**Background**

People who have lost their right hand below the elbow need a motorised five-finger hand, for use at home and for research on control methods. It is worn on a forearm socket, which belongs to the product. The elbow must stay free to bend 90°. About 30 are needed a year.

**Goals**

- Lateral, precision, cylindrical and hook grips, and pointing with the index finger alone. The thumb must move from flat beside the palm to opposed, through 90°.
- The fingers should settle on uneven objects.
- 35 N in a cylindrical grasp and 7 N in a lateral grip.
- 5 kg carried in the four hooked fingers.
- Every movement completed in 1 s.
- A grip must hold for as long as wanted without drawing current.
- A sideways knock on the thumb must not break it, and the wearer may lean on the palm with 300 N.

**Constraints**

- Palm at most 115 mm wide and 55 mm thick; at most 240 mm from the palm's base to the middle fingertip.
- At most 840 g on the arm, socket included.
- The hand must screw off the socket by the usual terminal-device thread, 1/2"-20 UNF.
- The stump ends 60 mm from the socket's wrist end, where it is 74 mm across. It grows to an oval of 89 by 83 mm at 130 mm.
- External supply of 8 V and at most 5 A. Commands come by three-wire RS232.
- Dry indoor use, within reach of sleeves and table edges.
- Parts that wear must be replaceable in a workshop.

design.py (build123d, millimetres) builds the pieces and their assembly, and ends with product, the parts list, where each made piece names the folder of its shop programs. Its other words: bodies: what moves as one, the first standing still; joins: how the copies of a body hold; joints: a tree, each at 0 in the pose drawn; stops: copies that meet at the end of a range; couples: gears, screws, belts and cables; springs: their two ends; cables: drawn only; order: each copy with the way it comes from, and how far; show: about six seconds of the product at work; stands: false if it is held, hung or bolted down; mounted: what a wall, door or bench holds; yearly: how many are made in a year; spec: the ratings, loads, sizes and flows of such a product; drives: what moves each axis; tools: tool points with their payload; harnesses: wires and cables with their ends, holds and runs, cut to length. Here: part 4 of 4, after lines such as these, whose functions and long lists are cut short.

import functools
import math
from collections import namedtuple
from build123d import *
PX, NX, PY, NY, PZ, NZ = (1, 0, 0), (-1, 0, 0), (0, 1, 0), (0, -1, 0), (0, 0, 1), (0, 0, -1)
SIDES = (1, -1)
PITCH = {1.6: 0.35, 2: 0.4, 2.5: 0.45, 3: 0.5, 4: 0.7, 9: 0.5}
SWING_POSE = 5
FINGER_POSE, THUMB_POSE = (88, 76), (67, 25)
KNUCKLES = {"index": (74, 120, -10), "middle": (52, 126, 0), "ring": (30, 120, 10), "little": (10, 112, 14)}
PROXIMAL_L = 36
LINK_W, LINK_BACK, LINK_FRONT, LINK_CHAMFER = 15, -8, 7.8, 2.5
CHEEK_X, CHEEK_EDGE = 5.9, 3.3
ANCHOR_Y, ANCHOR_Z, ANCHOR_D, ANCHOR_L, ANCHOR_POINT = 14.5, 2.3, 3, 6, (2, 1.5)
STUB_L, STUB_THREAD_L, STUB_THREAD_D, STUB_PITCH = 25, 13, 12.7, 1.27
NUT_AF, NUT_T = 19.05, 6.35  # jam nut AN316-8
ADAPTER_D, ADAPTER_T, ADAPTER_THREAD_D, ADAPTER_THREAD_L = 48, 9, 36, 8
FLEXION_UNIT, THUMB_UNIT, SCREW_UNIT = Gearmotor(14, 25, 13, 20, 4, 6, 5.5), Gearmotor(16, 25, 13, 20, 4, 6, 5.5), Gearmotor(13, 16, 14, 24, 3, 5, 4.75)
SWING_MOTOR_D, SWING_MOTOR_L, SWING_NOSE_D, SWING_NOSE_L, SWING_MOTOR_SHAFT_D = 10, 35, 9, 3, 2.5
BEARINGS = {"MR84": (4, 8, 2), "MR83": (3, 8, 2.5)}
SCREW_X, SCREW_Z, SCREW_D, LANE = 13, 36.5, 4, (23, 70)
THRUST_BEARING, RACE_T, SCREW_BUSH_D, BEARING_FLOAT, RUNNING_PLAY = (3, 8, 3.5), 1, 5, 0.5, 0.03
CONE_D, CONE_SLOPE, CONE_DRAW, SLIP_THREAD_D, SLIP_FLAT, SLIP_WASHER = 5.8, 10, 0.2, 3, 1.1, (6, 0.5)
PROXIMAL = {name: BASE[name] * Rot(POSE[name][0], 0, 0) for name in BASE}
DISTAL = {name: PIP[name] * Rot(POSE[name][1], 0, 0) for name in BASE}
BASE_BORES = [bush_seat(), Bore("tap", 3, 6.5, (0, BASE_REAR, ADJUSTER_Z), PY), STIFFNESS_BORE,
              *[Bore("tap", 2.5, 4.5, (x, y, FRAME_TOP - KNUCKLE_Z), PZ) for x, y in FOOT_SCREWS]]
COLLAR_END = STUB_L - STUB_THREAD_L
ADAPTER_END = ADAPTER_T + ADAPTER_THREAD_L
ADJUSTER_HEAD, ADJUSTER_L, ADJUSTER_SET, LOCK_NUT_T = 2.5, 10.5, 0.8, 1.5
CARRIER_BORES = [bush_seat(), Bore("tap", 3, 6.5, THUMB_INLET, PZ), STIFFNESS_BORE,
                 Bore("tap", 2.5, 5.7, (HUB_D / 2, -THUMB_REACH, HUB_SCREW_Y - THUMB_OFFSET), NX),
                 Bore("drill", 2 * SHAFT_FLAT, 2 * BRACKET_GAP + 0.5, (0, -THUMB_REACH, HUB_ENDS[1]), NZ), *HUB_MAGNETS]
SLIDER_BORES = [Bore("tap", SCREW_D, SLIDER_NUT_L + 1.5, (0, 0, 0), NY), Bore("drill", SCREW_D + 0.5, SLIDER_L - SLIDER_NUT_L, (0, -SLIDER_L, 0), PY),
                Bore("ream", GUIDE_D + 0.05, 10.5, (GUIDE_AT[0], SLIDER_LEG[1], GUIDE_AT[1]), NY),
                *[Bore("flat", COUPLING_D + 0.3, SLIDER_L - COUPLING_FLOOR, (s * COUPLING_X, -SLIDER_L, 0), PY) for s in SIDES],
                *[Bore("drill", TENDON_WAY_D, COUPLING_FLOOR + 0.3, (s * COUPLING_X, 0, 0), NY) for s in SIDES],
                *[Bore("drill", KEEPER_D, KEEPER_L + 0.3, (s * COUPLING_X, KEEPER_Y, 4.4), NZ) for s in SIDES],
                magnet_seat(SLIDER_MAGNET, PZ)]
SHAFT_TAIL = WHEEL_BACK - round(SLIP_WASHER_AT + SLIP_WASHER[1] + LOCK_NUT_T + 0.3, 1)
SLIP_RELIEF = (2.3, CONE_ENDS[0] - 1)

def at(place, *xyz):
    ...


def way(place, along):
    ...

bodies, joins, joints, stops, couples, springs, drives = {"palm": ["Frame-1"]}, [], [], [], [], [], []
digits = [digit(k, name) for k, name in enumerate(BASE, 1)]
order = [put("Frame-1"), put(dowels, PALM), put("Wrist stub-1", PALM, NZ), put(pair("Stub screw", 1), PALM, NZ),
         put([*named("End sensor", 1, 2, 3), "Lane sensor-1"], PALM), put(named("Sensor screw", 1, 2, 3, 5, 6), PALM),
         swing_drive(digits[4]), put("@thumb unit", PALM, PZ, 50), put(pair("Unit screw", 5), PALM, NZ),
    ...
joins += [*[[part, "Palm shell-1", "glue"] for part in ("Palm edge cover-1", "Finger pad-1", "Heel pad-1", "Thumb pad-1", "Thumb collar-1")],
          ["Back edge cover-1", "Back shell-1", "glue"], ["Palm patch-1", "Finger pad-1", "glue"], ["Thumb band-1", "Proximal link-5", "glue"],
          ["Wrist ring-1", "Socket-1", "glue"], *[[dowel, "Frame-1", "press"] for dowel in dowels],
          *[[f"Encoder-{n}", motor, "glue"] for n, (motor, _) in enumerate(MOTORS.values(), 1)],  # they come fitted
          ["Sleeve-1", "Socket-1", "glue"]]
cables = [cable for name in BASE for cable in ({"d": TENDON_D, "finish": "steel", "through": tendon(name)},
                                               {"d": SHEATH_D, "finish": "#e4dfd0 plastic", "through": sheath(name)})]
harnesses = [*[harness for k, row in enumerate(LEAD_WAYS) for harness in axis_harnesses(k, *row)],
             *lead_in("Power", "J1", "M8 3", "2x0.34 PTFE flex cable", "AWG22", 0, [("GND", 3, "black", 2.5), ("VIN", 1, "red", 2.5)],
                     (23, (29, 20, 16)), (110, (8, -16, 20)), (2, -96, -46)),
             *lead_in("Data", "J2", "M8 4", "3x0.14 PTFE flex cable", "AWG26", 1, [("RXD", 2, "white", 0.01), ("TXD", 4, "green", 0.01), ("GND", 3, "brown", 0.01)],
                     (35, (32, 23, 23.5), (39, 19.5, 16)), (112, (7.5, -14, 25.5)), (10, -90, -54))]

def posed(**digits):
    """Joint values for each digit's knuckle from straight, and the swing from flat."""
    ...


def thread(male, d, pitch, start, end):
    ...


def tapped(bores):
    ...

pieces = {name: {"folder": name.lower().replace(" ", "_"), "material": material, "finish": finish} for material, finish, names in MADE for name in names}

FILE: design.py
THREADS = {"Knuckle base": tapped(BASE_BORES), "Thumb carrier": tapped(CARRIER_BORES), "Slider": tapped(SLIDER_BORES),
           "Sheath adjuster": [thread(True, 3, PITCH[3], (0, 0, ADJUSTER_HEAD + 1), (0, 0, ADJUSTER_L))],
           "Lead screw": [thread(True, SCREW_D, PITCH[SCREW_D], (0, 0, LANE[0]), (0, 0, LANE[1] - 2.2))],
           "Swing shaft": [thread(True, SLIP_THREAD_D, PITCH[SLIP_THREAD_D], (0, 0, SHAFT_TAIL), (0, 0, SLIP_RELIEF[1]))],
           "Wrist stub": [thread(True, STUB_THREAD_D, STUB_PITCH, (0, 0, COLLAR_END + 2), (0, 0, STUB_L))],
           "Wrist adapter": [thread(False, STUB_THREAD_D, STUB_PITCH, (0, 0, 0), (0, 0, 8)), thread(True, ADAPTER_THREAD_D, 1, (0, 0, ADAPTER_T + 2), (0, 0, ADAPTER_END))],
           "Wrist ring": [thread(False, ADAPTER_THREAD_D, 1, (0, 0, 0), (0, 0, 9))]}
for name, threads in THREADS.items():
    pieces[name]["threads"] = threads
FACE_THREADS = {unit: [thread(False, 1.6, PITCH[1.6], (0, s * unit.screw_r, 0), (-3.5, s * unit.screw_r, 0)) for s in SIDES] for unit in (FLEXION_UNIT, THUMB_UNIT, SCREW_UNIT)}
for name, kind, grams, threads in (
        ("Flexion motor", "coreless DC motor 13 mm 8 V 2 W 14500 rpm with 14 mm gearhead 256:1", 36, FACE_THREADS[FLEXION_UNIT]),
        ("Thumb motor", "coreless DC motor 13 mm 8 V 2 W 14500 rpm with 16 mm gearhead 512:1", 43, FACE_THREADS[THUMB_UNIT]),
        ("Screw motor", "coreless DC motor 14 mm 8 V 4 W 20000 rpm with 13 mm gearhead 12:1", 33, FACE_THREADS[SCREW_UNIT]),
        ("Swing motor", "coreless DC motor 10 mm 8 V 0.75 W with gearhead 40:1 and encoder", 14,
         [thread(True, SWING_NOSE_D, PITCH[SWING_NOSE_D], (0, 0, 0), (SWING_NOSE_L, 0, 0))])):
    pieces[name] = {"bought": kind, "material": "steel", "finish": "stainless steel", "grams": grams, "threads": threads}
    pieces[name + " shaft"] = {"bought": kind, "material": "steel", "finish": "steel"}
for name, kind, sizes in (("Shaft bearing", "ball bearing MR84", BEARINGS["MR84"]), ("Screw bearing", "ball bearing MR83", BEARINGS["MR83"]),
                          ("Thrust bearing", "thrust ball bearing F3-8M", THRUST_BEARING)):
    for ring in ("inner", "outer"):
        pieces[f"{name} {ring}"] = {"bought": "{} {}x{}x{}".format(kind, *sizes), "material": "steel", "finish": "steel"}
pieces |= {name: {"bought": standard, "finish": "stainless steel"} for name, standard in {
    "Pin screw": "ISO7045 M2x4", "Stiffness screw": "ISO4026 M2x3", "Adjuster nut": "ISO4035 M3", "Foot screw": "ISO10642 M2.5x6", "Unit screw": "ISO10642 M2x8",
    "Riser screw": "ISO10642 M2x12", "Motor screw": "ISO4762 M1.6x4", "Plate screw": "ISO4762 M2x6", "Hub screw": "ISO4026 M2.5x4",
    "Gear screw": "ISO4026 M2x3", "Sensor screw": "ISO7045 M1.6x4", "Board screw": "ISO7045 M2x5", "Back screw": "ISO7045 M2x6", "Palm screw": "ISO10642 M2x4",
    "Clamp screw": "ISO7045 M2x6", "Dowel": "ISO2338 2x5", "Magnet": "MAGNET 2x1", "Far magnet": "MAGNET 3x2",
    "Slip nut": "ISO4035 M3", "Screw clip": "DIN6799 2.3"}.items()}
pieces |= {"Stub screw": {"bought": "ISO10642 M4x10", "finish": "zinc steel"},  # class 10.9
           "Keeper pin": {"bought": "slotted spring pin 2 x 8 ISO 8752", "material": "spring steel", "finish": "steel", "grams": 0.12},
           "Encoder": {"bought": "magnetic incremental encoder for 13 mm motors, 5 V, 256 lines", "material": "plastic", "finish": "#1f6fd0 plastic", "grams": 2},
           "Clutch roller": {"bought": "needle roller 2x3.8 DIN 5402", "material": "steel", "finish": "steel", "grams": 0.1},
           "Clutch spring": {"bought": "compression spring 0.2 x 1.8 x 2.8", "material": "spring steel", "finish": "steel", "grams": 0.01},
           "Guide rod": {"bought": "hardened ground shaft 2 h6 x 52", "material": "steel", "finish": "steel", "grams": 1.4},
           "Tendon crimp": {"bought": "stainless oval sleeve for 0.8 wire rope", "material": "stainless steel", "finish": "stainless steel", "grams": 0.06},
           "Tendon nipple": {"bought": "swaged stainless end stop for 0.8 wire rope", "material": "stainless steel", "finish": "stainless steel", "grams": 0.03},
           "Anchor screw": {"bought": "set screw with dog point M3 x 6, ISO 4028", "material": "stainless steel", "finish": "stainless steel", "grams": 0.2,
                            "threads": [thread(True, ANCHOR_D, PITCH[ANCHOR_D], (0, 0, 0), (0, 0, ANCHOR_POINT[1] - ANCHOR_L))]},
           "Disc spring": {"bought": "disc spring 8 x 3.2 x 0.5, 0.7 high, DIN 2093", "material": "spring steel", "finish": "blackened steel", "grams": 0.17},
           "Wrist nut": {"bought": "hexagon jam nut AN316-8, 1/2-20 UNF", "material": "steel", "finish": "zinc steel", "grams": 10,
                         "threads": [thread(False, STUB_THREAD_D, STUB_PITCH, (0, 0, 0), (0, 0, NUT_T))]},
           "Palm patch": {"bought": "self-adhesive cloth tape 19 x 15", "material": "fabric", "finish": "#77787c plastic", "grams": 0.1},
           "Thumb band": {"bought": "self-adhesive cloth tape 18 x 55", "material": "fabric", "finish": "#98a0ac plastic", "grams": 0.3},
           "Sleeve": {"bought": "neoprene suspension sleeve, over the elbow, 2 mm", "material": "foam", "finish": "#17161a rubber", "grams": 50}}

LIFTED_KG, GRASP_N, LATERAL_GRIP_N = 5, 35, 7
loads = [{"on": link, "newtons": newtons, "way": way(place, NZ), "at": at(place, 0, *where)} for link, place, newtons, where in
         (("Proximal link-5", PROXIMAL["thumb"], GRASP_N, (PROXIMAL_L / 2, LINK_FRONT)), ("Distal link-5", DISTAL["thumb"], LATERAL_GRIP_N, (30, CHEEK_EDGE)))]

product = {
    "name": "Five-finger tendon-driven prosthetic hand",
    "yearly": 30,
    "pieces": pieces, "bodies": bodies, "joins": joins, "joints": joints, "stops": stops, "couples": couples, "springs": springs, "drives": drives,
    "cables": cables, "harnesses": harnesses, "order": order,
    # The four fingers share the lifted load in a hook grip.
    "tools": [{"on": f"Proximal link-{k}", "at": at(PROXIMAL[name], 0, PROXIMAL_L / 2, LINK_FRONT), "payload_kg": LIFTED_KG / len(KNUCKLES)} for k, name in enumerate(KNUCKLES, 1)],
    "show": [{"move": posed(thumb=10), "seconds": 0.6},
             {"move": posed(index=0, middle=0, ring=0), "seconds": 1},
             {"move": posed(swing=85), "seconds": 1},
             {"move": posed(index=55, middle=58, ring=FINGER_POSE[0], thumb=20), "seconds": 1},
             {"move": posed(index=40, middle=40, ring=40, thumb=15), "seconds": 0.8},
             {"move": posed(swing=SWING_POSE, index=0, middle=FINGER_POSE[0], ring=FINGER_POSE[0]), "seconds": 1},
             {"move": posed(index=FINGER_POSE[0]), "seconds": 1},
             {"move": posed(thumb=THUMB_POSE[0]), "seconds": 0.6}],
    "stands": False, "mounted": ["Socket-1"],
    "spec": {"grams": 840, "volts": 8, "watts": 40, "loads": loads, "mates": [["Wrist stub-1", "1/2-20"]]},
}
